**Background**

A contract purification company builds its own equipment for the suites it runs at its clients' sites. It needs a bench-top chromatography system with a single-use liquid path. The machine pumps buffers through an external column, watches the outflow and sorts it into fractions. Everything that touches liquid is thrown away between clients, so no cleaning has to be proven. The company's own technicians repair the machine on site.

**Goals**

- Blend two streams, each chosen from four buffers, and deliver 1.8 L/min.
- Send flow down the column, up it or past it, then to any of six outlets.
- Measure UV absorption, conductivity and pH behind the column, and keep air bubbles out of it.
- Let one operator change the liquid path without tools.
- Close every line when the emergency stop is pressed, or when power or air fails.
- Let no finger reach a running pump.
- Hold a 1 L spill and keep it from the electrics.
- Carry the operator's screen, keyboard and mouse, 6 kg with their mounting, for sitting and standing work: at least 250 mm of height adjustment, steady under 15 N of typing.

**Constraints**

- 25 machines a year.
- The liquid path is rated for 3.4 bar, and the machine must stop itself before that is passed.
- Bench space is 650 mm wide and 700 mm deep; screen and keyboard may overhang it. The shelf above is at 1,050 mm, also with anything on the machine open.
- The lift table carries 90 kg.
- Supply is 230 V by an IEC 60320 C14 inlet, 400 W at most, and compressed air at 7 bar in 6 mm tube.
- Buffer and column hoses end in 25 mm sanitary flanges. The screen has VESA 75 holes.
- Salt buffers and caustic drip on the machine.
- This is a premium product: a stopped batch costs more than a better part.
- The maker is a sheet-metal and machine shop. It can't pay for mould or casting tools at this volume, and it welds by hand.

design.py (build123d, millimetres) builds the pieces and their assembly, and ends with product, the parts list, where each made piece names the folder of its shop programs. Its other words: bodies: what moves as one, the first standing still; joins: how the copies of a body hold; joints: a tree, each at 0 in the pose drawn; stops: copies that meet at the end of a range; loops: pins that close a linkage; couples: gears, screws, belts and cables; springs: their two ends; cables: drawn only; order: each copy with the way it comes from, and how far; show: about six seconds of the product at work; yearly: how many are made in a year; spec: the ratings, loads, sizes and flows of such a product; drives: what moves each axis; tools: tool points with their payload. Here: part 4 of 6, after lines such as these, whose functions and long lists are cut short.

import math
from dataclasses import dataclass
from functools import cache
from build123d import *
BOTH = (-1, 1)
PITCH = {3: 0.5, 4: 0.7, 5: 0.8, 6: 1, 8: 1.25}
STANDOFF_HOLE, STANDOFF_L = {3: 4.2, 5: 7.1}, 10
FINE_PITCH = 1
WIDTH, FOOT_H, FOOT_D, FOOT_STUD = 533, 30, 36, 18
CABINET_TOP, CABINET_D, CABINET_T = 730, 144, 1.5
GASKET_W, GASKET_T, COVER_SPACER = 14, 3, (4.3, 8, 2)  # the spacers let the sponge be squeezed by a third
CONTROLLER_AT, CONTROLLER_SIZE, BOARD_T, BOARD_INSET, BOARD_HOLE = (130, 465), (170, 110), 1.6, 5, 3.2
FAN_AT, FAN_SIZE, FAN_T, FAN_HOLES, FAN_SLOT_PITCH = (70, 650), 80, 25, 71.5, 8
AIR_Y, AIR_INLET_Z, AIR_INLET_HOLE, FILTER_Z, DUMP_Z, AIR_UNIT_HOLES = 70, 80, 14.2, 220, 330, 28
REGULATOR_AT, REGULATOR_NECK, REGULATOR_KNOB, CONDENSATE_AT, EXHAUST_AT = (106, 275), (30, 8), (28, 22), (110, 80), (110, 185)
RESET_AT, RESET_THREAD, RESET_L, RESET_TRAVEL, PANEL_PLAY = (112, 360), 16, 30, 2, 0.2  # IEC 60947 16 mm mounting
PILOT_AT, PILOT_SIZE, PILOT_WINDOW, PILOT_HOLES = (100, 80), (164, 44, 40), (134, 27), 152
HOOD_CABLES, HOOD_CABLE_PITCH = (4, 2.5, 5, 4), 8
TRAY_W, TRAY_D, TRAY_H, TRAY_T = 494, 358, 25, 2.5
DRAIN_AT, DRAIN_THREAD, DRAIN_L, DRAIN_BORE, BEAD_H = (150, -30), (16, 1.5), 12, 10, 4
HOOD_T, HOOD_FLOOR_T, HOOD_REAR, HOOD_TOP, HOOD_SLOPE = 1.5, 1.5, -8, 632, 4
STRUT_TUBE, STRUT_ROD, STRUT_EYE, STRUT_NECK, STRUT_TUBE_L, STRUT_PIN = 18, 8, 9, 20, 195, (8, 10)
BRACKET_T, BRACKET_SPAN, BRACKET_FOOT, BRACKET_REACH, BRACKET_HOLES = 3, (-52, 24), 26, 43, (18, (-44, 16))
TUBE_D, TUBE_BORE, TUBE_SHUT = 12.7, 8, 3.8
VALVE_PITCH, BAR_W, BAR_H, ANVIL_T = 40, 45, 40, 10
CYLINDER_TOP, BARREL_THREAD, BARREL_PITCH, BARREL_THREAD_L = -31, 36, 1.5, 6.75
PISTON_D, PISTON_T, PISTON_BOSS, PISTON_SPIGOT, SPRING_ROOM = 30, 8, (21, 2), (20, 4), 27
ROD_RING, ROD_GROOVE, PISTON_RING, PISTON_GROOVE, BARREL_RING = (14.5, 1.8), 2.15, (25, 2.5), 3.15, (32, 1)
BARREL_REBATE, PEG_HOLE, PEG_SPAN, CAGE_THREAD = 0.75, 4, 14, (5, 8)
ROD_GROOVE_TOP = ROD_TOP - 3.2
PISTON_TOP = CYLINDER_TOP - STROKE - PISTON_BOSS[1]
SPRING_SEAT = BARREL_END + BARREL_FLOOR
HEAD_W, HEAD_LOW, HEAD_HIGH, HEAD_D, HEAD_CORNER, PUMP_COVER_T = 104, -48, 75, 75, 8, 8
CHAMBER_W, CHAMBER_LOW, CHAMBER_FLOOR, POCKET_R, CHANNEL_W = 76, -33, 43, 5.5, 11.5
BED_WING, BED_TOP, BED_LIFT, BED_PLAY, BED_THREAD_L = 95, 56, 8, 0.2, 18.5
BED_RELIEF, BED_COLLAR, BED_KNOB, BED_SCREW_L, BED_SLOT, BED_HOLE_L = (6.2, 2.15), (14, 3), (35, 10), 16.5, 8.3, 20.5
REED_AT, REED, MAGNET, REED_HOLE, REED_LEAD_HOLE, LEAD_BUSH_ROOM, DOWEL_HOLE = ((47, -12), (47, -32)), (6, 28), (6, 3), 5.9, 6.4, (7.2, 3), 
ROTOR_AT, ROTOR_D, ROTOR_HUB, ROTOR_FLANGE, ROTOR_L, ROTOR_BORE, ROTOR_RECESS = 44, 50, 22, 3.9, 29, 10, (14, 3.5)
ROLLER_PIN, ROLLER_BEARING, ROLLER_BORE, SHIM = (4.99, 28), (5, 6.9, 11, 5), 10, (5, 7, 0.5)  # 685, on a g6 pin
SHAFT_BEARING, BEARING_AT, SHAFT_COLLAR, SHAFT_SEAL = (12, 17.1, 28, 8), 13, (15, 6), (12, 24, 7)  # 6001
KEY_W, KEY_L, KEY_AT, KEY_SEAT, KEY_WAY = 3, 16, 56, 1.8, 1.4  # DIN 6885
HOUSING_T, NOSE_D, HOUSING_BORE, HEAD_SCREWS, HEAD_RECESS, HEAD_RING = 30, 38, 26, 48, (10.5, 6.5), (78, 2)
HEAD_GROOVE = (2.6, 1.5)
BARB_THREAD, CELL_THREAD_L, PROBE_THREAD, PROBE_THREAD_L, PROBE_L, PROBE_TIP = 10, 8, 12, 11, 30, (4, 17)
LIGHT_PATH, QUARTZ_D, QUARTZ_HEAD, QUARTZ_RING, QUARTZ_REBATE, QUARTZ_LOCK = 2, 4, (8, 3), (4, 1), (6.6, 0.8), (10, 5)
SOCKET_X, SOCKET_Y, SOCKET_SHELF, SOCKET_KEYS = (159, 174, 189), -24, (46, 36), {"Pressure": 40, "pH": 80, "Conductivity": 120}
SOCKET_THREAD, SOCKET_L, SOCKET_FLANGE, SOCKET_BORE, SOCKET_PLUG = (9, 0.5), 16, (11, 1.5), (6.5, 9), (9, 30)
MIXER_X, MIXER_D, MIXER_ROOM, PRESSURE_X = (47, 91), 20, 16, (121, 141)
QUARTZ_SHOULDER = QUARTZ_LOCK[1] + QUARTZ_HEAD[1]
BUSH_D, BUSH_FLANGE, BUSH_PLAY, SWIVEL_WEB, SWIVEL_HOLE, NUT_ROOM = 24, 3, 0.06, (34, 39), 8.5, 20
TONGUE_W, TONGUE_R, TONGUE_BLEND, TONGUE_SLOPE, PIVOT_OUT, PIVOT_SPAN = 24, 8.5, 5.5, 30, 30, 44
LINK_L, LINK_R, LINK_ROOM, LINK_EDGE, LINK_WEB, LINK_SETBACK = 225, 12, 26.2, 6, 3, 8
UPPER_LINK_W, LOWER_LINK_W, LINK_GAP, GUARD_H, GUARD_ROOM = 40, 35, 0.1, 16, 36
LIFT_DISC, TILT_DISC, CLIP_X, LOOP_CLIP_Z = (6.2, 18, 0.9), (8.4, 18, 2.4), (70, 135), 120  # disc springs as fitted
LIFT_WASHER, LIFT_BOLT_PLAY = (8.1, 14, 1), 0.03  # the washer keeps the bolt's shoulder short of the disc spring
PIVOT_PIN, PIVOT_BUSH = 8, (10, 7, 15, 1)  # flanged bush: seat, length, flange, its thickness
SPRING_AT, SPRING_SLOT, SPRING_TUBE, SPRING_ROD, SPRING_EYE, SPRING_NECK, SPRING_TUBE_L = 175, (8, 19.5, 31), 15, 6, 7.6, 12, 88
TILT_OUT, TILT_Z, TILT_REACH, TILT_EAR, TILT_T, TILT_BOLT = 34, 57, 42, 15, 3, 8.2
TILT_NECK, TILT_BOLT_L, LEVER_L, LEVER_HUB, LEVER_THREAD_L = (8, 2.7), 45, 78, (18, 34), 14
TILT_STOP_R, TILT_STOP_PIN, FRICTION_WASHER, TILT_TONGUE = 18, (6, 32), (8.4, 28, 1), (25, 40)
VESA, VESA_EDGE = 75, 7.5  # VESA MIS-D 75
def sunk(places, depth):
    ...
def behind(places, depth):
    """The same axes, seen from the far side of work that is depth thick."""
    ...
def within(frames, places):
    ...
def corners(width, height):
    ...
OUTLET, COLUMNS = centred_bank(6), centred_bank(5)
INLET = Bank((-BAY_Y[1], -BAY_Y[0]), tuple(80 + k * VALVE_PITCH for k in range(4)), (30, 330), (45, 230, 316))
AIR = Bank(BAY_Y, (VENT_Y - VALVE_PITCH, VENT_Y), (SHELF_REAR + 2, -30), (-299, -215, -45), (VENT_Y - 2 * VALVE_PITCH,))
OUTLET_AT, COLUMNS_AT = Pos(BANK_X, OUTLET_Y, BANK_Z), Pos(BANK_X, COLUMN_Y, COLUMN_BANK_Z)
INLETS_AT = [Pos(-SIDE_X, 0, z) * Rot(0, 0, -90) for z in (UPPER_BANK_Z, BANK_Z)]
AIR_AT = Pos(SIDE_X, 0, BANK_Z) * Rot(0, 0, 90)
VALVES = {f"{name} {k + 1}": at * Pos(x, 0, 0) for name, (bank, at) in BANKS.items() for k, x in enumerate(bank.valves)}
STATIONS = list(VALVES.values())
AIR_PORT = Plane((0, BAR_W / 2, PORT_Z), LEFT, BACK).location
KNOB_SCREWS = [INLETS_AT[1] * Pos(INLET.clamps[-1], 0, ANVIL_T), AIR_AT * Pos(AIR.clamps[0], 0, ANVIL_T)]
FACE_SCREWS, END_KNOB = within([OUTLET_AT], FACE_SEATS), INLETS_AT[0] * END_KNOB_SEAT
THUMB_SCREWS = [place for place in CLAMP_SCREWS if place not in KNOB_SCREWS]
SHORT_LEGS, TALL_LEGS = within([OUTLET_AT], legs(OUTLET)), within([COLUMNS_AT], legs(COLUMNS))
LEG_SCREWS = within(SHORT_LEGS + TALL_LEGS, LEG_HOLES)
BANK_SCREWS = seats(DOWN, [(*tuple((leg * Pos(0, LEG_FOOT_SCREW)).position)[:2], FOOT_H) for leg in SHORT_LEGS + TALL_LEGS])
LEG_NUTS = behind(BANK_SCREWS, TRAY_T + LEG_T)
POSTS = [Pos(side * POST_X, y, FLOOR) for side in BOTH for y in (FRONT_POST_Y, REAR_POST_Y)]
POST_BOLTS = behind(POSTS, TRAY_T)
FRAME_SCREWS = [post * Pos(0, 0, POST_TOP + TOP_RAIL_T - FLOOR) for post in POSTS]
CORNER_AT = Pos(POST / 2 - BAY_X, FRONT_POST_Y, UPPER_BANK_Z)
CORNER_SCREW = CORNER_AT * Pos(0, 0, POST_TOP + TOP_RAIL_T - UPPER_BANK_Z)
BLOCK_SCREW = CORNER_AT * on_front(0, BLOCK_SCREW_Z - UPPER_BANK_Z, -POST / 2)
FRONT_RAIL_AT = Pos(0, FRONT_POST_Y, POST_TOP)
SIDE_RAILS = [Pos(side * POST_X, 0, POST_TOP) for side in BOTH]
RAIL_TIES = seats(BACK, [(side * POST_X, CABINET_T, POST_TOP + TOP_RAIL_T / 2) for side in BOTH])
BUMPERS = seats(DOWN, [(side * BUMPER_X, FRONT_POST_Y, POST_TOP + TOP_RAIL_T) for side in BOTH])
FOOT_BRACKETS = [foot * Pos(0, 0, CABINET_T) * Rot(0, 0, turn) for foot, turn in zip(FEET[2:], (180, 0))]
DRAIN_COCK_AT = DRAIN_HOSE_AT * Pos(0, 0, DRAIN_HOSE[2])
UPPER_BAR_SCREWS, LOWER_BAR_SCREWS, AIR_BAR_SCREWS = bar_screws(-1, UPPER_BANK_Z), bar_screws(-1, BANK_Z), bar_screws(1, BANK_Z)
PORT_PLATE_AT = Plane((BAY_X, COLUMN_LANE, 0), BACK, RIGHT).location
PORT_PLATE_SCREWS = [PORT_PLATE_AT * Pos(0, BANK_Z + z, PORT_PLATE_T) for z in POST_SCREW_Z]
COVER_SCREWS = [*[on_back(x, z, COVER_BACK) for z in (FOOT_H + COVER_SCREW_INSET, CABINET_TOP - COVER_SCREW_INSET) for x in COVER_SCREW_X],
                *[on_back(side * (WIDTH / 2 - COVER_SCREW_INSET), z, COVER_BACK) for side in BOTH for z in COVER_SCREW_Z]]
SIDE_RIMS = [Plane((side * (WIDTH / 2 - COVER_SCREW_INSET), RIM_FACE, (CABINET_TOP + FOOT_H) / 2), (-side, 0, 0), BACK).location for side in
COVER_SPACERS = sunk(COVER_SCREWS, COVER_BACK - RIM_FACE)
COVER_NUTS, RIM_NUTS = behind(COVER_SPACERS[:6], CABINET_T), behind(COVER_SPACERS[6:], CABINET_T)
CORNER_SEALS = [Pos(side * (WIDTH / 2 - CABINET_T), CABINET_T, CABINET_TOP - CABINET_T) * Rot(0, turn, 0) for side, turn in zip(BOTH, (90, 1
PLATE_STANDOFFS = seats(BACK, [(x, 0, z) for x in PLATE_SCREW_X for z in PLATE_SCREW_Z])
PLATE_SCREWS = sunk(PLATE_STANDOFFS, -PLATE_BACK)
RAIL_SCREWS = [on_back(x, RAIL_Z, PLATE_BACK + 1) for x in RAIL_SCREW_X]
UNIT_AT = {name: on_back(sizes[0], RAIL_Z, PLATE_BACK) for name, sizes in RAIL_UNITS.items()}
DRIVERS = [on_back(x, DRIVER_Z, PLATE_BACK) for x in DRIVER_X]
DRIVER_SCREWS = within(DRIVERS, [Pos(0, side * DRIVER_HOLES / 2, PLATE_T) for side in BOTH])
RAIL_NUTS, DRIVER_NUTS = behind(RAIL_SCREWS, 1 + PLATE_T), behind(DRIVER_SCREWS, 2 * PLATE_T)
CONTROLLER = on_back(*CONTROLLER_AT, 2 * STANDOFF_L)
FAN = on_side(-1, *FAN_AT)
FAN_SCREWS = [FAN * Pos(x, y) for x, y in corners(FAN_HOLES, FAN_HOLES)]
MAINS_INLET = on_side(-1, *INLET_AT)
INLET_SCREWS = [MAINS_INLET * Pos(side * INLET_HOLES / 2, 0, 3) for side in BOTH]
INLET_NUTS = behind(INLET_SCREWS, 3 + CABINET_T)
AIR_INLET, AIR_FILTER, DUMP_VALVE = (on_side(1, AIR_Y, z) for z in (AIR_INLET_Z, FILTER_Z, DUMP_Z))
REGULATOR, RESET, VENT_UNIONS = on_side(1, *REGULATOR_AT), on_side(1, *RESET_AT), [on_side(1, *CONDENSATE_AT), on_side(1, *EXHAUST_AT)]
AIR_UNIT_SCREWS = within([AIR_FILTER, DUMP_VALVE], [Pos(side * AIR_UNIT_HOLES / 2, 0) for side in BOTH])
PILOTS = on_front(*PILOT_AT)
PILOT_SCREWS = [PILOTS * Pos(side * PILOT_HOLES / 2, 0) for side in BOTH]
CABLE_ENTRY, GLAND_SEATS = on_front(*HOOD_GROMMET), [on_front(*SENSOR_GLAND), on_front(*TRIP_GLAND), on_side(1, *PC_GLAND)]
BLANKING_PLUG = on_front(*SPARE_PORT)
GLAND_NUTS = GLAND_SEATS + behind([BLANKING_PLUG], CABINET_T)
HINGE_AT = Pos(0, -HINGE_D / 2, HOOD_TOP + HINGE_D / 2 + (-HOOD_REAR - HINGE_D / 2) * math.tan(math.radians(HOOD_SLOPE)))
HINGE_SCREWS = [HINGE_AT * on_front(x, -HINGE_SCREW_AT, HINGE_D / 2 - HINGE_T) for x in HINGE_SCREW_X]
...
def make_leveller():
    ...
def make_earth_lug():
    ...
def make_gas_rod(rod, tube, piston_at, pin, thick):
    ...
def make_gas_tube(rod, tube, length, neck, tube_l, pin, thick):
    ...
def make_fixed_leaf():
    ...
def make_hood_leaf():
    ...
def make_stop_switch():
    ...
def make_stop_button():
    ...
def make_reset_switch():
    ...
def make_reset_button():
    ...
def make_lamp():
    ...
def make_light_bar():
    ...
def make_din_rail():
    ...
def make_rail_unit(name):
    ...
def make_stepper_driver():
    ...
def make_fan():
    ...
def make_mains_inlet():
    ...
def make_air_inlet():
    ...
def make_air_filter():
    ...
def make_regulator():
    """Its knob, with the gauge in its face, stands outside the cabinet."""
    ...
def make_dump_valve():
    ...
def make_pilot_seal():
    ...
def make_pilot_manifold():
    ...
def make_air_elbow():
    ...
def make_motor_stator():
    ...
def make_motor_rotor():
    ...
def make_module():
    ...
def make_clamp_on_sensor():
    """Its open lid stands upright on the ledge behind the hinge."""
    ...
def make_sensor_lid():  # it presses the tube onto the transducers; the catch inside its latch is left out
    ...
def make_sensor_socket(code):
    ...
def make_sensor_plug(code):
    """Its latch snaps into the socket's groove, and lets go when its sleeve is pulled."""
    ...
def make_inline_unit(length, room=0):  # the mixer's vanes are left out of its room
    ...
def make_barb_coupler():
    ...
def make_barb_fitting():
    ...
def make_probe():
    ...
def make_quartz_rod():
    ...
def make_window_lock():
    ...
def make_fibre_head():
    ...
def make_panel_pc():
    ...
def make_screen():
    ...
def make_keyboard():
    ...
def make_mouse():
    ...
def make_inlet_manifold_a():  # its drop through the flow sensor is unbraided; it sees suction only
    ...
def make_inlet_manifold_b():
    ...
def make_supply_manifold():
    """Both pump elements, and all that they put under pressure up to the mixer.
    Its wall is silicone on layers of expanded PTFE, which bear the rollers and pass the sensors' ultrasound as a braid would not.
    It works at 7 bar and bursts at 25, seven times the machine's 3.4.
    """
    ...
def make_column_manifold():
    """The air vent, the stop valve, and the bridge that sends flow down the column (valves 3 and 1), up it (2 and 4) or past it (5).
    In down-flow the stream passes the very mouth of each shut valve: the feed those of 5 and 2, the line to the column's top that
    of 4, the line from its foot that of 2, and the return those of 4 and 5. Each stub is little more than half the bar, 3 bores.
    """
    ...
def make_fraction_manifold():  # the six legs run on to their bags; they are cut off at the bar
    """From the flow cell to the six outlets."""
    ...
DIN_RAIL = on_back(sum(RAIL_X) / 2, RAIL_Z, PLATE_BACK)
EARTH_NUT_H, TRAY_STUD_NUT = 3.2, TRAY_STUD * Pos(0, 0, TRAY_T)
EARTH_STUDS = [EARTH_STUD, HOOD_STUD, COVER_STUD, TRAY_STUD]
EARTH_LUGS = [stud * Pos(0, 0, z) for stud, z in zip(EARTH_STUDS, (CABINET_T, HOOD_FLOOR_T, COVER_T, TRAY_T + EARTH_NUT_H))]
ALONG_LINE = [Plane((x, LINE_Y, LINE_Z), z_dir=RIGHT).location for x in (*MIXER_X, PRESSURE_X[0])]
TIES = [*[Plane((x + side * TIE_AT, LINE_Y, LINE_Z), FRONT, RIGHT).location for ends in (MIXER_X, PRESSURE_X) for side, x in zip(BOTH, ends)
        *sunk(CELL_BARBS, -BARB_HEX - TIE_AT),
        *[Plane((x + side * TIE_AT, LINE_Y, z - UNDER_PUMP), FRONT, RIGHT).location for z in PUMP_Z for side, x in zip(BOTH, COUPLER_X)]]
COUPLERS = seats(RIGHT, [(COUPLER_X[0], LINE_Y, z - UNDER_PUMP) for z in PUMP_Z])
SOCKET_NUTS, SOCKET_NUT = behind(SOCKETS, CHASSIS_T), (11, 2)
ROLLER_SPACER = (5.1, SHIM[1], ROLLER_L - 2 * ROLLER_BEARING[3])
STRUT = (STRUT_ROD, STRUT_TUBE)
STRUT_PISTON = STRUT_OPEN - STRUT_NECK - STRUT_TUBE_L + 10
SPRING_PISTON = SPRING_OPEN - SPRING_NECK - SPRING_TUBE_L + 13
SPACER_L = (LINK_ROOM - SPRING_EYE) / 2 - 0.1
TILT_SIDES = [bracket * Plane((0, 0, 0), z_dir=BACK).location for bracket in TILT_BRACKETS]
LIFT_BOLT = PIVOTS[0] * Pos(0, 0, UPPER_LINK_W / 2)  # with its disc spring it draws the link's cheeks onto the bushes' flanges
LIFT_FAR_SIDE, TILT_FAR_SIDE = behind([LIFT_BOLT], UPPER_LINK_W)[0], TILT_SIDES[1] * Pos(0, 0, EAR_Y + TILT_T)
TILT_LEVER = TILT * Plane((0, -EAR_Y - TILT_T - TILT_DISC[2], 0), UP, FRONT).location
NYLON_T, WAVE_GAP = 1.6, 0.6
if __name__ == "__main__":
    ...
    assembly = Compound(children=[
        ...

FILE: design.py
        DRAIN_COCK_AT * make_drain_cock(),  # Drain cock-1
        Pos(0, 0, FOOT_H + TRAY_H) * make_sealant_bead(),  # Tray seal-1
        *[place * make_left_post() for place in POSTS[:2]],  # Left post
        POSTS[2] * make_arm_post(),  # Arm post-1
        POSTS[3] * make_right_post(),  # Right post-1
        *[place * make_button_screw(8, 16) for place in POST_BOLTS],  # Post bolt
        FRONT_RAIL_AT * make_front_rail(),  # Front rail-1
        *[place * make_side_rail() for place in SIDE_RAILS],  # Side rail
        CORNER_AT * make_corner_block(),  # Corner block-1
        BLOCK_SCREW * make_button_screw(5, 8),  # Block screw-1
        *[place * make_sunk_screw(6, 25) for place in FRAME_SCREWS + [CORNER_SCREW]],  # Frame screw
        *[place * make_button_screw(6, 8) for place in RAIL_TIES],  # Rail tie
        *[place * make_bumper() for place in BUMPERS],  # Bumper
        PORT_PLATE_AT * make_port_plate(),  # Port plate-1
        *[place * make_button_screw(4, 10) for place in PORT_PLATE_SCREWS],  # Port plate screw

        OUTLET_AT * make_outlet_bar(),  # Outlet bar-1
        COLUMNS_AT * make_column_bar(),  # Column bar-1
        *[place * make_inlet_bar() for place in INLETS_AT],  # Inlet bar
        AIR_AT * make_air_bar(),  # Air bar-1
        OUTLET_AT * make_outlet_anvil(),  # Outlet anvil-1
        COLUMNS_AT * make_column_anvil(),  # Column anvil-1
        *[place * make_inlet_anvil() for place in INLETS_AT],  # Inlet anvil
        AIR_AT * make_air_anvil(),  # Air anvil-1
        *[place * make_thumb_screw(6, 20) for place in THUMB_SCREWS],  # Anvil screw
        *[place * make_clamp_knob() for place in KNOB_SCREWS],  # Anvil knob
        END_KNOB * make_thumb_screw(6, 12),  # Bar knob-1
        *[place * make_button_screw(3, 6) for place in FACE_SCREWS],  # Face screw
        *[place * make_short_leg() for place in SHORT_LEGS],  # Short leg
        *[place * make_tall_leg() for place in TALL_LEGS],  # Tall leg
        *[place * make_button_screw(4, 10) for place in LEG_SCREWS],  # Leg screw
        *[place * make_clinch_nut(5) for place in LEG_NUTS],  # Leg nut
        *[place * make_button_screw(5, 8) for place in BANK_SCREWS],  # Bank screw
        *[place * make_button_screw(5, 30) for place in UPPER_BAR_SCREWS + LOWER_BAR_SCREWS + AIR_BAR_SCREWS],  # Bar screw
        *[place * make_valve_barrel() for place in STATIONS],  # Valve barrel
        *[place * make_valve_plunger() for place in STATIONS],  # Valve plunger
        *[place * make_valve_spring() for place in sunk(STATIONS, -SPRING_SEAT)],  # Valve spring
        *[place * make_o_ring(*ROD_RING) for place in sunk(STATIONS, ROD_GROOVE / 2 - ROD_GROOVE_TOP)],  # Rod seal
        *[place * make_o_ring(*PISTON_RING) for place in sunk(STATIONS, PISTON_T / 2 - PISTON_TOP)],  # Piston seal
        *[place * make_o_ring(*BARREL_RING) for place in sunk(STATIONS, BARREL_REBATE / 2 - CYLINDER_TOP)],  # Barrel seal
        *[place * make_air_elbow() for place in within(STATIONS, [AIR_PORT])],  # Air elbow

        Location() * make_cabinet(),  # Cabinet-1
        *[place * make_foot_bracket() for place in FOOT_BRACKETS],  # Foot bracket
        *[place * make_side_rim() for place in SIDE_RIMS],  # Side rim
        Location() * make_rear_cover(),  # Rear cover-1
        *[place * make_clinch_nut(4) for place in CABINET_NUTS],  # Cabinet nut
        *[place * make_clinch_nut(4) for place in RIM_NUTS],  # Rim nut
        *[place * make_corner_bead() for place in CORNER_SEALS],  # Corner seal
        Location() * make_cover_gasket(),  # Cover gasket-1
        *[place * make_ring(*COVER_SPACER) for place in COVER_SPACERS],  # Cover spacer
        *[place * make_button_screw(4, 8) for place in COVER_SCREWS],  # Cover screw
        CABLE_ENTRY * make_grommet(HOOD_CABLES),  # Cable entry-1
        HOOD_WALL_GROMMET * make_grommet(),  # Grommet-1
        *[place * make_gland() for place in behind(GLAND_SEATS, CABINET_T)],  # Cable gland
        BLANKING_PLUG * make_blanking_plug(),  # Blanking plug-1
        *[place * make_nut(12, 15, 5) for place in GLAND_NUTS],  # Gland nut
        *[place * make_ring(5, STANDOFF_HOLE[5], STANDOFF_L) for place in PLATE_STANDOFFS],  # Plate standoff
        Location() * make_gear_plate(),  # Gear plate-1
        *[place * make_button_screw(5, 10) for place in PLATE_SCREWS],  # Plate screw
        *[place * make_clinch_nut(5) for place in RAIL_NUTS],  # Rail nut
        *[place * make_clinch_nut(4) for place in DRIVER_NUTS],  # Driver nut
        DIN_RAIL * make_din_rail(),  # DIN rail-1
        *[place * make_button_screw(5, 6) for place in RAIL_SCREWS],  # DIN rail screw
        UNIT_AT["breaker"] * make_rail_unit("breaker"),  # Breaker-1
        UNIT_AT["terminals"] * make_rail_unit("terminals"),  # Terminals-1
        UNIT_AT["relay"] * make_rail_unit("relay"),  # Safety relay-1
        UNIT_AT["guard"] * make_rail_unit("guard"),  # Guard relay-1
        UNIT_AT["contactor"] * make_rail_unit("contactor"),  # Contactor-1
        UNIT_AT["control supply"] * make_rail_unit("control supply"),  # Control supply-1
        UNIT_AT["motor supply"] * make_rail_unit("motor supply"),  # Motor supply-1
        *[place * make_stepper_driver() for place in DRIVERS],  # Stepper driver
        *[place * make_button_screw(4, 8) for place in DRIVER_SCREWS],  # Driver screw
        CONTROLLER * make_controller_board(),  # Controller board-1
        *[place * make_ring(3, STANDOFF_HOLE[3], STANDOFF_L) for place in BOARD_STANDOFFS],  # Board standoff
        *[place * make_button_screw(3, 6) for place in sunk(BOARD_STANDOFFS, -STANDOFF_L - BOARD_T)],  # Board screw
        FAN * make_fan(),  # Fan-1
        MAINS_INLET * make_mains_inlet(),  # Mains inlet-1
        *[place * make_clinch_nut(3) for place in INLET_NUTS],  # Inlet nut
        *[place * make_button_screw(3, 8) for place in INLET_SCREWS],  # Inlet screw
        *[place * make_dowel(4, 12) for place in EARTH_STUDS],  # Earth stud
        *[place * make_earth_lug() for place in EARTH_LUGS],  # Earth lug
        *[place * make_nut(4, 7, EARTH_NUT_H) for place in sunk(EARTH_LUGS, -0.8) + [TRAY_STUD_NUT]],  # Earth nut
        AIR_INLET * make_air_inlet(),  # Air inlet-1
        behind([AIR_INLET], CABINET_T)[0] * make_nut(14, 17, 4),  # Air inlet nut-1
        *[place * make_air_inlet() for place in VENT_UNIONS],  # Vent union
        *[place * make_nut(14, 17, 4) for place in behind(VENT_UNIONS, CABINET_T)],  # Vent union nut
        AIR_FILTER * make_air_filter(),  # Air filter-1
        REGULATOR * make_regulator(),  # Regulator-1
        REGULATOR * make_nut(REGULATOR_NECK[0], 36, 6),  # Regulator nut-1
        RESET * make_reset_switch(),  # Reset switch-1
        RESET * make_reset_button(),  # Reset button-1
        behind([RESET], CABINET_T)[0] * make_nut(RESET_THREAD, 19, 4),  # Reset nut-1
        DUMP_VALVE * make_dump_valve(),  # Dump valve-1
        PILOTS * make_pilot_manifold(),  # Pilot manifold-1
        PILOTS * make_pilot_seal(),  # Pilot seal-1
        *[place * make_button_screw(4, 10) for place in FAN_SCREWS + AIR_UNIT_SCREWS + PILOT_SCREWS],  # Wall screw

        *[place * make_bearing_housing() for place in PUMPS],  # Bearing housing
        *[place * make_pump_shaft() for place in PUMPS],  # Pump shaft
        *[place * make_inner_ring(SHAFT_BEARING) for place in SHAFT_BEARINGS],  # Shaft bearing inner
        *[place * make_outer_ring(SHAFT_BEARING) for place in SHAFT_BEARINGS],  # Shaft bearing outer
        *[place * make_pump_body() for place in PUMPS],  # Pump body
        *[place * make_ring(*SHAFT_SEAL) for place in sunk(PUMPS, SHAFT_SEAL[2] - CHAMBER_FLOOR)],  # Shaft seal
        *[place * make_o_ring(*HEAD_RING) for place in sunk(PUMPS, -HEAD_GROOVE[1] / 2)],  # Head seal
        *[place * make_ring(5.3, 10, 1) for place in within(PUMPS, HEAD_HOLES)],  # Head washer
        *[place * make_cap_screw(5, 50) for place in sunk(within(PUMPS, HEAD_HOLES), -1)],  # Head screw
        *[place * make_reed_switch() for place in REEDS],  # Cover switch
        *[place * make_lead_bush() for place in behind(REEDS, HEAD_D + CABINET_T)],  # Lead bush
        *[place * make_dowel(*MAGNET) for place in REEDS],  # Cover magnet
        *[place * make_key() for place in within(PUMPS, [Pos(ROTOR_BORE / 2 - KEY_SEAT, 0, KEY_AT)])],  # Rotor key
        *[place * make_pump_rotor() for place in PUMPS],  # Pump rotor
        *[place * make_ring(4.3, 12, 1) for place in within(PUMPS, [ROTOR_WASHER])],  # Rotor washer
        *[place * make_button_screw(4, 10) for place in sunk(within(PUMPS, [ROTOR_WASHER]), -1)],  # Rotor screw
        *[place * make_pump_roller() for place in ROLLERS],  # Pump roller
        *[place * make_dowel(*ROLLER_PIN) for place in sunk(ROLLERS, ROLLER_PIN[1] / 2)],  # Roller pin
        *[place * make_inner_ring(ROLLER_BEARING) for place in ROLLER_BEARINGS],  # Roller bearing inner
        *[place * make_outer_ring(ROLLER_BEARING) for place in ROLLER_BEARINGS],  # Roller bearing outer
        *[place * make_ring(*SHIM) for place in SHIMS],  # Roller shim
        *[place * make_ring(*ROLLER_SPACER) for place in sunk(ROLLERS, ROLLER_SPACER[2] / 2)],  # Roller spacer
        *[place * make_pump_bed() for place in PUMPS],  # Pump bed
        *[place * make_bed_screw() for place in within(PUMPS, [BED_AXIS])],  # Bed screw
        *[place * make_pump_cover() for place in PUMPS],  # Pump cover
        *[place * make_dowel(4, 16) for place in sunk(within(PUMPS, DOWEL_SEATS), 10)],  # Cover dowel
        *[place * make_thumb_screw(5, 20) for place in within(PUMPS, [LATCH_SEAT])],  # Pump latch
        *[place * make_coupling() for place in PUMPS],  # Coupling
        *[place * make_set_screw(5, 6) for place in within(PUMPS, [COUPLING_SEAT])],  # Coupling screw
        *[place * make_motor_stator() for place in PUMPS],  # Motor stator
        *[place * make_motor_rotor() for place in PUMPS],  # Motor rotor
        *[place * make_cap_screw(5, 20) for place in within(PUMPS, MOTOR_SEATS)],  # Motor screw

        Location() * make_sensor_chassis(),  # Sensor chassis-1
        Location() * make_photometer_cover(),  # Photometer cover-1
        Location() * make_cell_cover(),  # Cell cover-1
        *[place * make_clinch_nut(4) for place in BOX_NUTS],  # Chassis nut
        SOCKETS[0] * make_sensor_socket(SOCKET_KEYS["Pressure"]),  # Pressure socket-1
        SOCKETS[1] * make_sensor_socket(SOCKET_KEYS["pH"]),  # pH socket-1
        SOCKETS[2] * make_sensor_socket(SOCKET_KEYS["Conductivity"]),  # Conductivity socket-1
        *[place * make_nut(SOCKET_THREAD[0], *SOCKET_NUT) for place in SOCKET_NUTS],  # Socket nut
        SOCKETS[0] * make_sensor_plug(SOCKET_KEYS["Pressure"]),  # Pressure plug-1
        SOCKETS[1] * make_sensor_plug(SOCKET_KEYS["pH"]),  # pH plug-1
        SOCKETS[2] * make_sensor_plug(SOCKET_KEYS["Conductivity"]),  # Conductivity plug-1
        *[place * make_thumb_screw(4, 6) for place in BOX_SCREWS[:2]],  # Cell cover screw
        *[place * make_button_screw(4, 6) for place in BOX_SCREWS[2:]],  # Photometer cover screw

        BOX_KNOB_NUT[0] * make_clinch_nut(4),  # Knob nut-1
        BOX_KNOB * make_thumb_screw(4, 6),  # Cover knob-1
        *[place * make_light_bar() for place in LIGHTS],  # Light bar
        MODULES[0] * make_module(),  # Transmitter-1
        MODULES[1] * make_module(),  # Photometer-1
        *[place * make_button_screw(4, 10) for place in MODULE_SCREWS + CLIP_SCREWS],  # Sensor screw
        *[place * make_button_screw(4, 12) for place in HOLDER_BOLTS],  # Holder screw
        CELL_AT * make_cell_holder(),  # Cell holder-1
        *[CELL_AT * place * make_fibre_head() for place in OPTIC_SEATS],  # Fibre head
        CELL_AT * make_flow_cell(),  # Flow cell-1
        *[place * make_o_ring(*QUARTZ_RING) for place in sunk(WINDOWS, QUARTZ_SHOULDER + QUARTZ_REBATE[1] / 2)],  # Window seal
        *[place * make_quartz_rod() for place in sunk(WINDOWS, QUARTZ_SHOULDER)],  # Quartz rod
        *[place * make_window_lock() for place in WINDOWS],  # Window lock
        *[place * make_barb_fitting() for place in CELL_BARBS],  # Cell barb
        CELL_AT * PROBE_SEATS[0] * make_probe(),  # Conductivity probe-1
        CELL_AT * PROBE_SEATS[1] * make_probe(),  # pH probe-1
        CELL_AT * CELL_LATCH_SEAT * make_thumb_screw(4, 35),  # Cell latch-1
        *[place * make_sensor_post() for place in SENSOR_POSTS],  # Sensor post
        *[place * make_clamp_on_sensor() for place in CLAMP_ONS[:2]],  # Flow sensor
        *[place * make_sensor_lid() for place in CLAMP_ONS[:2]],  # Flow sensor lid
        CLAMP_ONS[2] * make_clamp_on_sensor(),  # Air sensor-1
        CLAMP_ONS[2] * make_sensor_lid(),  # Air sensor lid-1
        *[place * make_cap_screw(3, 50) for place in POST_SENSOR_SCREWS],  # Clamp-on screw
        CLIP_AT * make_mixer_clip(),  # Mixer clip-1
        ALONG_LINE[0] * make_inline_unit(MIXER_X[1] - MIXER_X[0], MIXER_ROOM),  # Mixer-1
        ALONG_LINE[1] * make_ring(TUBE_BORE, TUBE_D, PRESSURE_X[0] - MIXER_X[1]),  # Link tube-1
        ALONG_LINE[2] * make_inline_unit(PRESSURE_X[1] - PRESSURE_X[0]),  # Pressure sensor-1
        Location() * make_inlet_manifold_a(),  # Inlet manifold A-1
        Location() * make_inlet_manifold_b(),  # Inlet manifold B-1
        *[place * make_barb_coupler() for place in COUPLERS],  # Tube coupler
        Location() * make_supply_manifold(),  # Supply manifold-1
        Location() * make_column_manifold(),  # Column manifold-1
        Location() * make_fraction_manifold(),  # Fraction manifold-1
        *[place * make_tube_tie() for place in TIES],  # Tube tie

        Location() * make_hood_shell(),  # Hood shell-1
        Location() * make_hood_front(),  # Hood front-1
        Location() * make_hood_floor(),  # Hood floor-1
        *[place * make_clinch_nut(4) for place in SHELL_NUTS + FLOOR_NUTS],  # Hood nut
        HATCH * make_board_hatch(),  # Board hatch-1
        *[place * make_button_screw(4, 6) for place in FLOOR_SCREWS + HATCH_SCREWS],  # Floor screw
        HINGE_AT * make_fixed_leaf(),  # Fixed leaf-1
        HINGE_AT * make_hood_leaf(),  # Hood leaf-1
        *[place * make_button_screw(4, 6) for place in HINGE_SCREWS + ROOF_SCREWS],  # Hinge screw
        STOP_AT * make_stop_switch(),  # Stop switch-1
        STOP_AT * make_stop_button(),  # Stop button-1
        behind([STOP_AT], HOOD_T + 0.1)[0] * make_nut(22, 27, 5),  # Stop nut-1
        LAMPS[0] * make_lamp(),  # Run lamp-1
        *[place * make_lamp() for place in LAMPS[1:]],  # Alarm lamp
        *[place * make_nut(6, 10, 3.2) for place in behind(LAMPS, HOOD_T)],  # Lamp nut
        SENSOR_BOARD * make_sensor_board(),  # Sensor board-1
        *[place * make_strut_bracket() for place in STRUT_BRACKETS],  # Strut bracket
        *[place * make_button_screw(4, 8) for place in BRACKET_SCREWS],  # Bracket screw
        *[place * make_shoulder_screw(*STRUT_PIN) for place in STRUT_PIVOTS],  # Strut pivot
        *[place * make_nut(6, 10, 5.2, 1.8) for place in behind(STRUT_PIVOTS, BRACKET_T)],  # Strut nut
        STRUT_AT * make_gas_rod(*STRUT, STRUT_PISTON, STRUT_PIN[0], STRUT_EYE),  # Strut rod-1
        STRUT_AT * make_gas_tube(*STRUT, STRUT_L, STRUT_NECK, STRUT_TUBE_L, STRUT_PIN[0], STRUT_EYE),  # Strut tube-1

        OUTRIGGER_AT * make_outrigger(),  # Outrigger-1
        OUTRIGGER_SCREW[0] * make_button_screw(6, 35),  # Outrigger screw-1
        LEVELLER_SEAT[0] * make_leveller(),  # Leveller-1
        COLUMN_BASE * make_arm_column(),  # Arm column-1
        *[place * make_button_screw(6, 40) for place in COLUMN_FOOT_SCREWS],  # Column foot screw
        Location() * make_pole_shelf(),  # Pole shelf-1
        *[place * make_sunk_screw(6, 25) for place in COLUMN_TOP_SCREWS],  # Column top screw
        *[place * make_button_screw(6, 20) for place in SHELF_SCREWS],  # Shelf screw
        POLE_AT * make_arm_pole(),  # Arm pole-1
        *[POLE_AT * place * make_cap_screw(5, 16) for place in POLE_HOLES],  # Pole screw
        *[place * make_swivel_pin() for place in SWIVELS],  # Swivel pin
        *[place * make_swivel_bush() for place in LUGS],  # Swivel bush
        *[place * make_ring(8.4, 16, NYLON_T) for place in sunk(SWIVELS, -SWIVEL_WEB[1])],  # Thrust washer
        *[place * make_ring(8.4, 16, 0.5) for place in sunk(SWIVELS, -SWIVEL_WEB[1] - NYLON_T)],  # Wave washer
        *[place * make_nut(8, 13, 6.8, 2.4) for place in sunk(SWIVELS, -SWIVEL_WEB[1] - NYLON_T - WAVE_GAP)],  # Swivel nut
        *[place * make_plug() for place in SWIVEL_TOPS],  # Swivel plug
        SHOULDER * make_arm_shoulder(),  # Arm shoulder-1
        UPPER_LINK * make_upper_link(),  # Upper link-1
        LOWER_LINK * Pos(LINK_L, 0, 0) * Rot(0, 180, 0) * make_lower_link(),  # Lower link-1
        KNUCKLE * make_arm_knuckle(),  # Arm knuckle-1
        *[place * make_pivot_bush() for place in PIVOT_BUSHES],  # Pivot bush
        *[place * make_dowel(PIVOT_PIN, UPPER_LINK_W) for place in sunk([PIVOTS[1], SPRING_PIVOT], UPPER_LINK_W / 2)],  # Upper pin
        *[place * make_dowel(PIVOT_PIN, LOWER_LINK_W) for place in sunk(PIVOTS[2:], LOWER_LINK_W / 2)],  # Lower pin
        LIFT_BOLT * make_ring(*LIFT_WASHER),  # Lift washer-1
        LIFT_BOLT * Pos(0, 0, LIFT_WASHER[2] - UPPER_LINK_W) * make_shoulder_screw(PIVOT_PIN, UPPER_LINK_W),  # Lift bolt-1
        LIFT_FAR_SIDE * make_ring(*LIFT_DISC),  # Lift disc-1
        LIFT_FAR_SIDE * Pos(0, 0, LIFT_DISC[2]) * make_nut(6, 10, 5.2, 1.8),  # Lift nut-1
        *[place * make_cable_clip() for place in CABLE_CLIPS],  # Cable clip
        GAS_SPRING_AT * make_gas_rod(SPRING_ROD, SPRING_TUBE, SPRING_PISTON, PIVOT_PIN, SPRING_EYE),  # Gas spring rod-1
        GAS_SPRING_AT * make_gas_tube(SPRING_ROD, SPRING_TUBE, SPRING_L, SPRING_NECK, SPRING_TUBE_L, PIVOT_PIN, SPRING_EYE),  # Gas spring tube-1
        *[SPRING_PIVOT * Rot(turn, 0, 0) * Pos(0, 0, SPRING_EYE / 2 + 0.05) * make_ring(8.2, 12, SPACER_L) for turn in (0, 180)],  # Eye spacer
        FOREARM * make_forearm(),  # Forearm-1
        PAN_HEAD * make_pan_head(),  # Pan head-1
        TILT * Pos(TILT_STOP_R, 0, 0) * ACROSS * Pos(0, 0, -TILT_STOP_PIN[1] / 2) * make_dowel(*TILT_STOP_PIN),  # Tilt stop-1
        *[place * make_ring(*FRICTION_WASHER) for place in sunk(TILT_SIDES, -TONGUE_W / 2)],  # Friction washer
        *[place * make_tilt_bracket() for place in TILT_BRACKETS],  # Tilt bracket
        TILT_SIDES[0] * Pos(0, 0, EAR_Y + TILT_T) * make_square_neck_bolt(),  # Tilt bolt-1
        TILT_FAR_SIDE * make_ring(*TILT_DISC),  # Tilt disc-1
        TILT_LEVER * make_clamping_lever(),  # Tilt nut-1
        HANGER * make_keyboard_hanger(),  # Keyboard hanger-1
        MONITOR * make_panel_pc(),  # Panel PC-1
        MONITOR * make_screen(),  # Screen-1
        *[place * make_button_screw(4, 16) for place in VESA_SCREWS],  # VESA screw
        DESK * make_keyboard_tray(),  # Keyboard tray-1
        *[place * make_sunk_screw(3, 6) for place in DESK_SCREWS],  # Keyboard tray screw
        KEYBOARD_AT * make_keyboard(),  # Keyboard-1
        MOUSE_AT * make_mouse(),  # Mouse-1
    ])


# ================================================================ product


def nth(name, *numbers):
    return [f"{name}-{n}" for n in numbers]


def first(name, count, start=1):
    return nth(name, *range(start, start + count))


def xyz(place):
    return [round(v, 3) for v in (place.position if isinstance(place, Location) else place)]


def axis_of(place):
    return [round(v, 6) for v in Plane(place).z_dir]


def thread(male, d, place, depth, pitch=None, start=0):
    ends = [xyz(place * Pos(0, 0, -z)) for z in (start, depth)]
    return {"male": male, "d": d, "pitch": pitch or PITCH[d], "from": ends[0], "to": ends[1]}


def holes_in(places, d, depth, pitch=None):
    return [thread(False, d, place, depth, pitch) for place in places]


def stud(d, length, pitch=None):
    return [thread(True, d, Location(), length, pitch)]


def made(material, finish, **more):
    return {"material": material, "finish": finish, **more}


def bought(name, finish=None, grams=None, **more):
    return {"bought": name, **({"finish": finish} if finish else {}), **({"grams": grams} if grams else {}), **more}


def bar_threads(bank):
    return holes_in(behind([Pos(x, 0, 0) for x in bank.valves], BAR_H), BARREL_THREAD, BARREL_THREAD_L, BARREL_PITCH)


SHEET_304, TURNED_303, ALLOY, ACETAL = "stainless steel 304", "stainless steel 303", "aluminium 6061-T6", "acetal (POM)"
STAINLESS, BRIGHT, BLACK, PALE, SLATE = "stainless steel", "aluminium", "black plastic", "#d4d6d8 paint", "#4a4f52 paint"
MADE = {
    "Cabinet": made("steel DC01", SLATE), "Rear cover": made(SHEET_304, STAINLESS), "Gear plate": made("aluminium 5052-H32", BRIGHT),
    "Controller board": made("FR4", "green"), "Sensor board": made("FR4", "green"),
    **{name: made(SHEET_304, STAINLESS) for name in (
        "Base tray", "Left post", "Arm post", "Right post", "Front rail", "Side rail", "Corner block", "Port plate", "Hood shell", "Hood front",
        "Hood floor", "Board hatch", "Strut bracket", "Outlet anvil", "Column anvil", "Short leg", "Tall leg", "Sensor chassis",
        "Photometer cover", "Cell cover", "Pole shelf")},
    # Valve bars, barrels, side anvils and pump beds get 25 microns of electroless nickel all over; they are drawn as they are after plating.
    "Outlet bar": made(ALLOY, "nickel", threads=bar_threads(OUTLET)), "Column bar": made(ALLOY, "nickel", threads=bar_threads(COLUMNS)),
    "Inlet bar": made(ALLOY, "nickel", threads=bar_threads(INLET)), "Air bar": made(ALLOY, "nickel", threads=bar_threads(AIR)),
    "Valve barrel": made(ALLOY, "nickel", threads=[thread(True, BARREL_THREAD, Location(), -BARREL_THREAD_Z[1], BARREL_PITCH, -BARREL_THREAD_Z[0])]),
    "Inlet anvil": made(ALLOY, "nickel"), "Air anvil": made(ALLOY, "nickel"),
    "Valve spring": made("stainless spring steel 301", "stainless steel"), "Bearing housing": made(ALLOY, BRIGHT),
    **{name: made(TURNED_303, STAINLESS) for name in ("Valve plunger", "Pump shaft", "Pump rotor", "Pump roller", "Coupling", "Swivel pin")},
    "Bed screw": made(TURNED_303, "blackened steel", threads=[thread(True, 8, Pos(0, 0, BED_LIFT), BED_SCREW_L, start=BED_RELIEF[1])]),
    "Pump bed": made(ALLOY, "nickel", threads=holes_in([BED_AXIS], 8, BED_THREAD_L)),
    **{name: made(ACETAL, BLACK) for name in ("Pump body", "Pump cover", "Cell holder", "Sensor post", "Mixer clip", "Swivel bush")},
    "Flow cell": made("PPSU", "#d9c9a0 plastic"),
    "Outrigger": made(ALLOY, "#55595f paint"), "Arm column": made(ALLOY, "#2b3036 paint"),
    **{name: made(ALLOY, PALE) for name in ("Arm pole", "Arm shoulder", "Upper link", "Lower link", "Arm knuckle", "Forearm", "Pan head")},
    "Tilt bracket": made("mild steel S235", "black paint"), "Keyboard hanger": made("mild steel S235", "black paint"),
    "Keyboard tray": made("aluminium 5052-H32", "#26272a paint"), "Foot bracket": made("mild steel S235", SLATE),
    "Cover gasket": made("foam", "black rubber"), "Side rim": made("steel DC01", SLATE),
}
SCREWS = {
    "ISO7380 M3x6": ["Board screw", "Face screw"], "ISO7380 M3x8": ["Inlet screw"],
    "ISO7380 M4x6": ["Photometer cover screw", "Floor screw", "Hinge screw"], "ISO7380 M4x8": ["Cover screw", "Driver screw", "Bracket screw"],
    "ISO7380 M4x10": ["Port plate screw", "Leg screw", "Wall screw", "Rotor screw", "Sensor screw"], "ISO7380 M4x12": ["Holder screw"],
    "ISO7380 M4x16": ["VESA screw"], "NYLON M5": ["Head washer"], "MAGNET 6x3": ["Cover magnet"], "GLAND M12": ["Cable gland"],
    "ISO7380 M5x6": ["DIN rail screw"], "ISO7380 M5x8": ["Tray screw", "Bank screw", "Block screw"], "ISO7380 M5x10": ["Leak probe screw", "Plate screw"],
    "ISO7380 M5x30": ["Bar screw"], "ISO7380 M6x8": ["Rail tie"], "ISO7380 M6x20": ["Shelf screw"], "ISO7380 M6x35": ["Outrigger screw"],
    "ISO7380 M6x40": ["Column foot screw"], "ISO7380 M8x16": ["Post bolt"],
    "ISO4762 M3x50": ["Clamp-on screw"], "ISO4762 M5x16": ["Pole screw"], "ISO4762 M5x20": ["Motor screw"], "ISO4762 M5x50": ["Head screw"],
    "ISO10642 M3x6": ["Keyboard tray screw"], "ISO10642 M6x25": ["Frame screw", "Column top screw"],
    "ISO4026 M5x6": ["Coupling screw"], "ISO7040 M6": ["Strut nut", "Lift nut"], "ISO4035 M6x0.75": ["Lamp nut"],
    "ISO7040 M8": ["Swivel nut", "Foot nut"], "NYLON M8": ["Thrust washer"], "DIN137 M8": ["Wave washer"],
    "ISO2338 8x40": ["Upper pin"], "ISO2338 8x35": ["Lower pin"],
    "CLINCH M3": ["Inlet nut"], "CLINCH M4": ["Cabinet nut", "Rim nut", "Chassis nut", "Hood nut", "Driver nut", "Knob nut"], "CLINCH M5": ["Tray nut", "Leg nut", "Rail nut"],
    "STANDOFF M3x10": ["Board standoff"], "STANDOFF M5x10": ["Plate standoff"], "STUD M4x12": ["Earth stud"], "FOOT 10x3": ["Bumper"],
    "ORING 14.5x1.8": ["Rod seal"], "ORING 25x2.5": ["Piston seal"], "ORING 32x1": ["Barrel seal"], "ORING 78x2": ["Head seal"],
    "BEARING 6001": ["Shaft bearing inner", "Shaft bearing outer"], "BEARING 685": ["Roller bearing inner", "Roller bearing outer"],
}
HOSE = {"material": "silicone", "tube": TUBE_D}
STEPPER = "NEMA 34 closed-loop stepper motor 4.5 N m, 48 V 4 A, with 1000-line encoder"
HOOD_STRUT = "friction gas spring 18/8, 85 N, holds 70 N either way"
ARM_SPRING = "friction gas spring 15/6, 400 N, holds 180 N either way"
PIANO_HINGE, STOP_UNIT = "stainless piano hinge 525 x 44", "emergency stop 22 mm, 40 mm head, 2 NC contacts 24 V 3 A, latching"
RESET_UNIT = "push button 16 mm, momentary, 1 NO contact 24 V 1 A"
PANEL_PC = "panel PC with touch screen 24 V 40 W, VESA 75"
FLOW_SENSOR, AIR_SENSOR = (f"clamp-on ultrasonic {kind} sensor with latching lid, 24 V 1 W" for kind in ("flow", "bubble"))
CLAMP_ON_THREADS = holes_in(behind(CLAMP_ON_SEATS, 0), 3, 10)
AIR_UNIT_THREADS = holes_in([Pos(side * AIR_UNIT_HOLES / 2, 0, -CABINET_T) for side in BOTH], 4, 10)
UNITS = {
    "Foot": bought("rubber foot 36 x 30 with M8 stud", "black rubber", 45, material="rubber", threads=[thread(True, 8, Pos(0, 0, FOOT_STUD), FOOT_STUD)]),
    "Tray drain": bought("low-flange tank drain M16x1.5 with sealing ring", "white plastic", 4, material="PP", threads=stud(DRAIN_THREAD[0], DRAIN_L, DRAIN_THREAD[1])),
    "Drain elbow": bought("hose elbow 12 mm, M16x1.5 female", "white plastic", 8, material="PP",
                          threads=holes_in([Pos(0, 0, -TRAY_T)], DRAIN_THREAD[0], DRAIN_L + 1 - TRAY_T, DRAIN_THREAD[1])),
    "Drain hose": bought("EPDM hose 12 x 16", "black rubber", material="rubber EPDM"),
    "Drain cock": bought("polypropylene stopcock with two 12 mm hose tails", "white plastic", 15, material="PP"),
    "Tray seal": bought("bead of silicone sealant", "clear", material="silicone"),
    "Corner seal": bought("bead of silicone sealant", "clear", material="silicone"),
    "Cover spacer": bought("spacer 4.3 x 8 x 2, stainless", STAINLESS, material=SHEET_304),
    "Leveller": bought("levelling foot 32, M8 stem with lock nut", BLACK, 60, threads=stud(8, 15)),
    "Anvil screw": bought("knurled thumb screw DIN 653 M6x20, stainless", STAINLESS, 22, threads=stud(6, 20)),
    "Bar knob": bought("knurled thumb screw DIN 653 M6x12, stainless", STAINLESS, 20, threads=stud(6, 12)),
    "Anvil knob": bought("clamping knob 25 with stainless stud M6x20", BLACK, 18, threads=stud(6, 20)),
    "Pump latch": bought("knurled thumb screw DIN 653 M5x20, stainless", STAINLESS, 13, threads=stud(5, 20)),
    "Cell cover screw": bought("knurled thumb screw DIN 653 M4x6, stainless", STAINLESS, 6, threads=stud(4, 6)),
    "Cell latch": bought("knurled thumb screw DIN 653 M4x35, stainless", STAINLESS, 9, threads=stud(4, 35)),
    "Strut pivot": bought("shoulder screw ISO 7379 8x10, M6, stainless", STAINLESS, 11, threads=stud(6, 11)),
    "Tilt stop": bought("hardened dowel ISO 8734 6x32, stainless", STAINLESS, material="stainless steel 420"),
    "Cover dowel": bought("grooved pin ISO 8741 4x16, stainless", STAINLESS, material=SHEET_304),
    "Roller pin": bought("ground pin 5 g6 x 28, hardened stainless", STAINLESS, material="stainless steel 420"),
    "Roller spacer": bought("bearing spacer 5.1 x 7 x 10, stainless", STAINLESS, material=SHEET_304),
    "Lift bolt": bought("shoulder screw ISO 7379 8x40, M6, stainless", STAINLESS, 23, threads=stud(6, 11)),
    "Lift washer": bought("shim washer DIN 988 8x14x1, stainless", STAINLESS, material=SHEET_304),
    "Tilt bolt": bought("cup head square neck bolt ISO 8678 M8x45, 8.8", "zinc steel", 24, threads=[thread(True, 8, Location(), TILT_BOLT_L, start=TILT_BOLT_L - 22)]),
    "Tilt nut": bought("adjustable clamping lever 78, M8 female", "black paint", 110, threads=holes_in(behind([Location()], 0), 8, LEVER_THREAD_L)),
    "Lift disc": bought("disc spring 18 x 6.2 x 0.8, 0.8 kN", "blackened steel", material="spring steel"),  # drawn flat
    "Tilt disc": bought("conical spring washer DIN 6796 M8", "blackened steel", material="spring steel"),  # drawn flat
    "Earth nut": bought("nut M4 with captive tooth washer", "zinc steel", 1, threads=holes_in([Pos(0, 0, EARTH_NUT_H)], 4, EARTH_NUT_H)),
    "Gland nut": bought("gland lock nut M12x1.5", BLACK, 1, threads=holes_in([Pos(0, 0, 5)], 12, 5, 1.5)),
    "Blanking plug": bought("blanking plug M12x1.5 with sealing ring, IP68", "nickel", 9, threads=stud(12, 8, 1.5)),
    "Cable entry": bought("four-hole cable entry 25 with strain relief", "black rubber", 4, material="rubber"),
    "Lead bush": bought("sealing grommet 6.4 for two leads of 1.5 mm", "black rubber", material="rubber EPDM"),
    "Cable clip": bought("self-adhesive cable clip 6 mm", "white plastic", 1, material="PA6"),
    "Tube tie": bought("cable tie 3.6 mm", "white plastic", material="PA6"),
    "Cover switch": bought("push-in reed switch 6 x 28 with ribbed housing, normally open, 24 V 0.5 A", BLACK, 3),
    "Air elbow": bought("push-in swivel elbow M5, 4 mm tube", BLACK, 5, threads=stud(5, 4)),
    "Grommet": bought("cable grommet 20 x 25", "black rubber", 2, material="rubber"),
    "Earth lug": bought("ring terminal M4, 2.5 mm2", "tinned copper", 1, material="copper"),
    "DIN rail": bought("top-hat rail EN 60715 35 x 7.5", "zinc steel", 125),
    "Breaker": bought("circuit breaker 1+N 230 V 6 A", "light grey plastic", 120),
    "Terminals": bought("terminal blocks 2.5 mm2 for earth, 0 V and 24 V", "grey plastic", 110),
    "Safety relay": bought("two-channel safety relay 24 V 2 W", "yellow plastic", 200),
    "Guard relay": bought("two-channel safety relay for magnetic guard switches, monitored reset, 24 V 2 W", "yellow plastic", 200),
    "Reset switch": bought(RESET_UNIT, BLACK, 8, threads=stud(RESET_THREAD, 12, FINE_PITCH)), "Reset button": bought(RESET_UNIT, "blue plastic", 1),
    "Reset nut": bought("panel nut M16x1", BLACK, 1, threads=holes_in([Pos(0, 0, 4)], RESET_THREAD, 4, FINE_PITCH)),
    "Contactor": bought("contactor 48 V DC 9 A with mirror contact and signal contact, coil 24 V 3 W with suppressor diode", "grey plastic", 230),
    "Control supply": bought("rail power supply 100-240 V to 24 V 120 W", BRIGHT, 600),
    "Motor supply": bought("rail power supply 100-240 V to 48 V 240 W", BRIGHT, 1000),
    "Stepper driver": bought("closed-loop stepper driver 48 V 8 A", "black paint", 580),
    "Fan": bought("fan 80 x 25, 24 V 2 W", BLACK, 85, threads=holes_in([Pos(x, y, -CABINET_T) for x, y in corners(FAN_HOLES, FAN_HOLES)], 4, FAN_T)),
    "Mains inlet": bought("IEC 60320 C14 inlet with switch, fuse and filter 250 V 6 A", BLACK, 70),
    "Air inlet": bought("push-in bulkhead union M14x1, 6 mm tube", "nickel", 25, threads=stud(14, 20, FINE_PITCH)),
    "Air inlet nut": bought("bulkhead nut M14x1", "nickel", 4, threads=holes_in([Pos(0, 0, 4)], 14, 4, FINE_PITCH)),
    "Air filter": bought("air filter 5 micron with automatic drain", "light grey plastic", 130, threads=AIR_UNIT_THREADS),
    "Regulator": bought("panel air regulator with gauge in its knob, set to 5.5 bar", "light grey plastic", 140,
                        threads=[thread(True, REGULATOR_NECK[0], Pos(0, 0, REGULATOR_NECK[1]), REGULATOR_NECK[1] + CABINET_T, 1.5)]),
    "Regulator nut": bought("panel nut M30x1.5", BLACK, 3, threads=holes_in([Pos(0, 0, 6)], REGULATOR_NECK[0], 6, 1.5)),
    "Dump valve": bought("3/2 solenoid dump valve 24 V 2 W with piped exhaust and 5 bar pressure switch", BRIGHT, 190, threads=AIR_UNIT_THREADS),
    "Pilot seal": bought("panel seal of the valve island, 2 mm square cord", "black rubber", material="rubber EPDM"),
    "Pilot manifold": bought("valve island with piped exhaust, 21 pilot solenoids 3/2, 24 V 0.5 W each", "#30343a plastic", 950,
                             threads=holes_in([Pos(side * PILOT_HOLES / 2, 0, -CABINET_T) for side in BOTH], 4, 10)),
    "Motor stator": bought(STEPPER, "black paint", 1900), "Motor rotor": bought(STEPPER, "steel", 700),
    "Shaft seal": bought("shaft seal 12 x 24 x 7", "black rubber", 6, material="rubber FKM"),
    "Rotor key": bought("parallel key DIN 6885 A 3x3x16, stainless", STAINLESS, 1),
    "Rotor washer": bought("large washer ISO 7093 M4, stainless", STAINLESS, 1),
    "Roller shim": bought("shim washer 5 x 7 x 0.5, stainless", STAINLESS),
    "Light bar": bought("snap-in LED light bar 24 V 0.5 W", "#22e040 plastic", 6),
    "Transmitter": bought("sensor amplifier module for pH, conductivity, pressure and flow, 4-20 mA outputs, a bubble relay and a two-pole pressure limit relay, 24 V 3 W",
                          "grey plastic", 150),
    **{f"{name} socket": bought(f"push-pull panel socket M9x0.5, IP65, keys at {code} degrees", "nickel", 5, threads=stud(SOCKET_THREAD[0], SOCKET_L, SOCKET_THREAD[1]))
       for name, code in SOCKET_KEYS.items()},
    **{f"{name} plug": bought(f"push-pull plug, moulded on its sensor's lead, keys at {code} degrees", f"{colour} plastic", 3, material="PP")
       for (name, code), colour in zip(SOCKET_KEYS.items(), ("red", "blue", "black"))},
    "Socket nut": bought("panel nut M9x0.5", "nickel", material="brass C360", threads=holes_in([Pos(0, 0, SOCKET_NUT[1])], SOCKET_THREAD[0], SOCKET_NUT[1], SOCKET_THREAD[1])),
    "Photometer": bought("280 nm LED photometer module, 4-20 mA output, 24 V 2 W", "black paint", 190),
    "Fibre head": bought("right-angle fibre collimator M6", STAINLESS, 7, threads=stud(6, 10)),
    "Quartz rod": bought("stepped quartz window 8 x 3 with 4 x 6 stem", "clear", material="glass"),
    "Window seal": bought("ORING 4x1", material="rubber EPDM"),
    "Window lock": bought("hollow lock screw M10x1 x 5, nylon", "white plastic", material="PA6", threads=stud(*QUARTZ_LOCK, FINE_PITCH)),
    "Cell barb": bought("polypropylene hose barb 8 mm, M10x1, with sealing ring", "white plastic", 2, material="PP", threads=stud(BARB_THREAD, CELL_THREAD_L - 1, FINE_PITCH)),
    "Conductivity probe": bought("conductivity probe 12 mm, M12x1, with sealing ring and plug-in lead", BLACK, 12, threads=stud(PROBE_THREAD, PROBE_THREAD_L - 1, FINE_PITCH)),
    "pH probe": bought("pH probe 12 mm, M12x1, with sealing ring and plug-in lead", "blue plastic", 12, threads=stud(PROBE_THREAD, PROBE_THREAD_L - 1, FINE_PITCH)),
    "Flow sensor": bought(FLOW_SENSOR, BLACK, 40, threads=CLAMP_ON_THREADS), "Flow sensor lid": bought(FLOW_SENSOR, BLACK, 5),
    "Air sensor": bought(AIR_SENSOR, BLACK, 35, threads=CLAMP_ON_THREADS), "Air sensor lid": bought(AIR_SENSOR, BLACK, 5),
    "Leak probe": bought("leak probe 24 V with sensing cord, trips at 5 mL", "white plastic", 20, threads=holes_in(behind([Location()], 0), 5, 10)),
    "Mixer": bought("single-use static mixer 8 mL, 8 mm barbs", "#cfd2d0 plastic", 14, material="PP"),
    "Pressure sensor": bought("single-use pressure sensor 0-6.9 bar, 8 mm barbs, with plug-in lead", "#cfd2d0 plastic", 12, material="PC"),
    "Link tube": bought("braided silicone tube 8 x 12.7, 3.4 bar", "clear", **HOSE),
    "Inlet manifold A": bought("single-use braided silicone suction manifold 8 x 12.7, moulded tees and elbows, four legs, plain sensor tube", "clear", **HOSE),
    "Inlet manifold B": bought("single-use braided silicone suction manifold 8 x 12.7, moulded tees and elbows, four legs", "clear", **HOSE),
    "Tube coupler": bought("polypropylene barbed coupler 8 mm", "white plastic", 1, material="PP"),
    "Supply manifold": bought("single-use pump manifold of PTFE-reinforced silicone tube 8 x 12.7, 7 bar working, 25 bar burst, moulded tee, elbows and collars",
                              "#e6e8e6 plastic", **HOSE),
    "Column manifold": bought("single-use braided silicone tube manifold 8 x 12.7, 3.4 bar, moulded tees and elbows, column bridge", "clear", **HOSE),
    "Fraction manifold": bought("single-use braided silicone tube manifold 8 x 12.7, 3.4 bar, moulded tees and elbows, six legs", "clear", **HOSE),
    "Fixed leaf": bought(PIANO_HINGE, STAINLESS, 165), "Hood leaf": bought(PIANO_HINGE, STAINLESS, 135),
    "Stop switch": bought(STOP_UNIT, BLACK, 30, threads=stud(22, 16, FINE_PITCH)), "Stop button": bought(STOP_UNIT, "#e8141c plastic", 12),
    "Stop nut": bought("panel nut M22x1", BLACK, 2, threads=holes_in([Pos(0, 0, 5)], 22, 5, FINE_PITCH)),
    "Run lamp": bought("green panel LED 6 mm, 24 V 10 mA", "#40c030 plastic", 2, threads=stud(6, 12, 0.75)),
    "Alarm lamp": bought("red panel LED 6 mm, 24 V 10 mA", "#401818 plastic", 2, threads=stud(6, 12, 0.75)),

    "Strut rod": bought(HOOD_STRUT, "blackened steel", 90), "Strut tube": bought(HOOD_STRUT, "black paint", 130),
    "Gas spring rod": bought(ARM_SPRING, "blackened steel", 30), "Gas spring tube": bought(ARM_SPRING, "black paint", 55),
    "Pivot bush": bought("flanged fibre-filled polymer bush 8 x 10 x 7, 80 MPa", "#303030 plastic", material="PA6-GF30"),
    "Eye spacer": bought("nylon spacer 8.2 x 12 x 9.2", BLACK, material="PA6"),
    "Swivel plug": bought("soft hole plug 20", "#d4d6d8 plastic", material="TPE"),
    "Friction washer": bought("fibre friction washer 8.4 x 28 x 1", "#4a3a30 plastic", material="phenolic laminate"),
    "Panel PC": bought(PANEL_PC, "#1e1f23 plastic", 2700, threads=holes_in(behind([Pos(x, y) for x, y in corners(VESA, VESA)], 0), 4, 10)),
    "Screen": bought(PANEL_PC, "#a9bac4 plastic", 400),
    "Keyboard": bought("compact USB keyboard 5 V", "#232327 plastic", 550), "Mouse": bought("USB mouse 5 V", "#232327 plastic", 90),
}
UNITS |= {"Vent union": UNITS["Air inlet"], "Vent union nut": UNITS["Air inlet nut"], "Cover knob": UNITS["Cell cover screw"]}
pieces = {name: {"folder": name.lower().replace(" ", "_"), **words} for name, words in MADE.items()}
RUSTLESS = {"finish": STAINLESS, "material": SHEET_304}
HARDENED = {"finish": STAINLESS, "material": "stainless steel 420"}  # clinch parts must be harder than the 304 that they bite into
pieces |= {name: bought(standard, **RUSTLESS if standard.startswith("ISO") else HARDENED if standard.startswith(("CLINCH", "STUD", "STANDOFF")) else {})
           for standard, names in SCREWS.items() for name in names} | UNITS

# ---------------------------------------------------------------- what moves

PUMP_NAMES, VALVE_NAMES = ("A", "B"), list(VALVES)
HOOD_NUTS, BED_TURNS = len(SHELL_NUTS + FLOOR_NUTS), BED_LIFT / PITCH[8] * 360
LIFT_AXIS = [-v for v in xyz(Plane(SHOULDER).y_dir)]


def each(number, *names):
    return [f"{name}-{number}" for name in names]


def swivel_parts(number):
    return each(number, "Swivel pin", "Swivel bush", "Thrust washer", "Wave washer", "Swivel nut")


def joint(name, kind, on, moves, at, axis, limits=None, **more):
    return {"name": name, "type": kind, "on": on, "moves": moves, "at": xyz(at), "axis": list(axis), **({"range": list(limits)} if limits else {}), **more}


def stop(name, at, *between):
    return {"joint": name, "at": at, "between": list(between)}


CLAMP_ON_SENSORS, SENSOR_LIDS = ([*first(f"Flow sensor{part}", 2), f"Air sensor{part}-1"] for part in ("", " lid"))
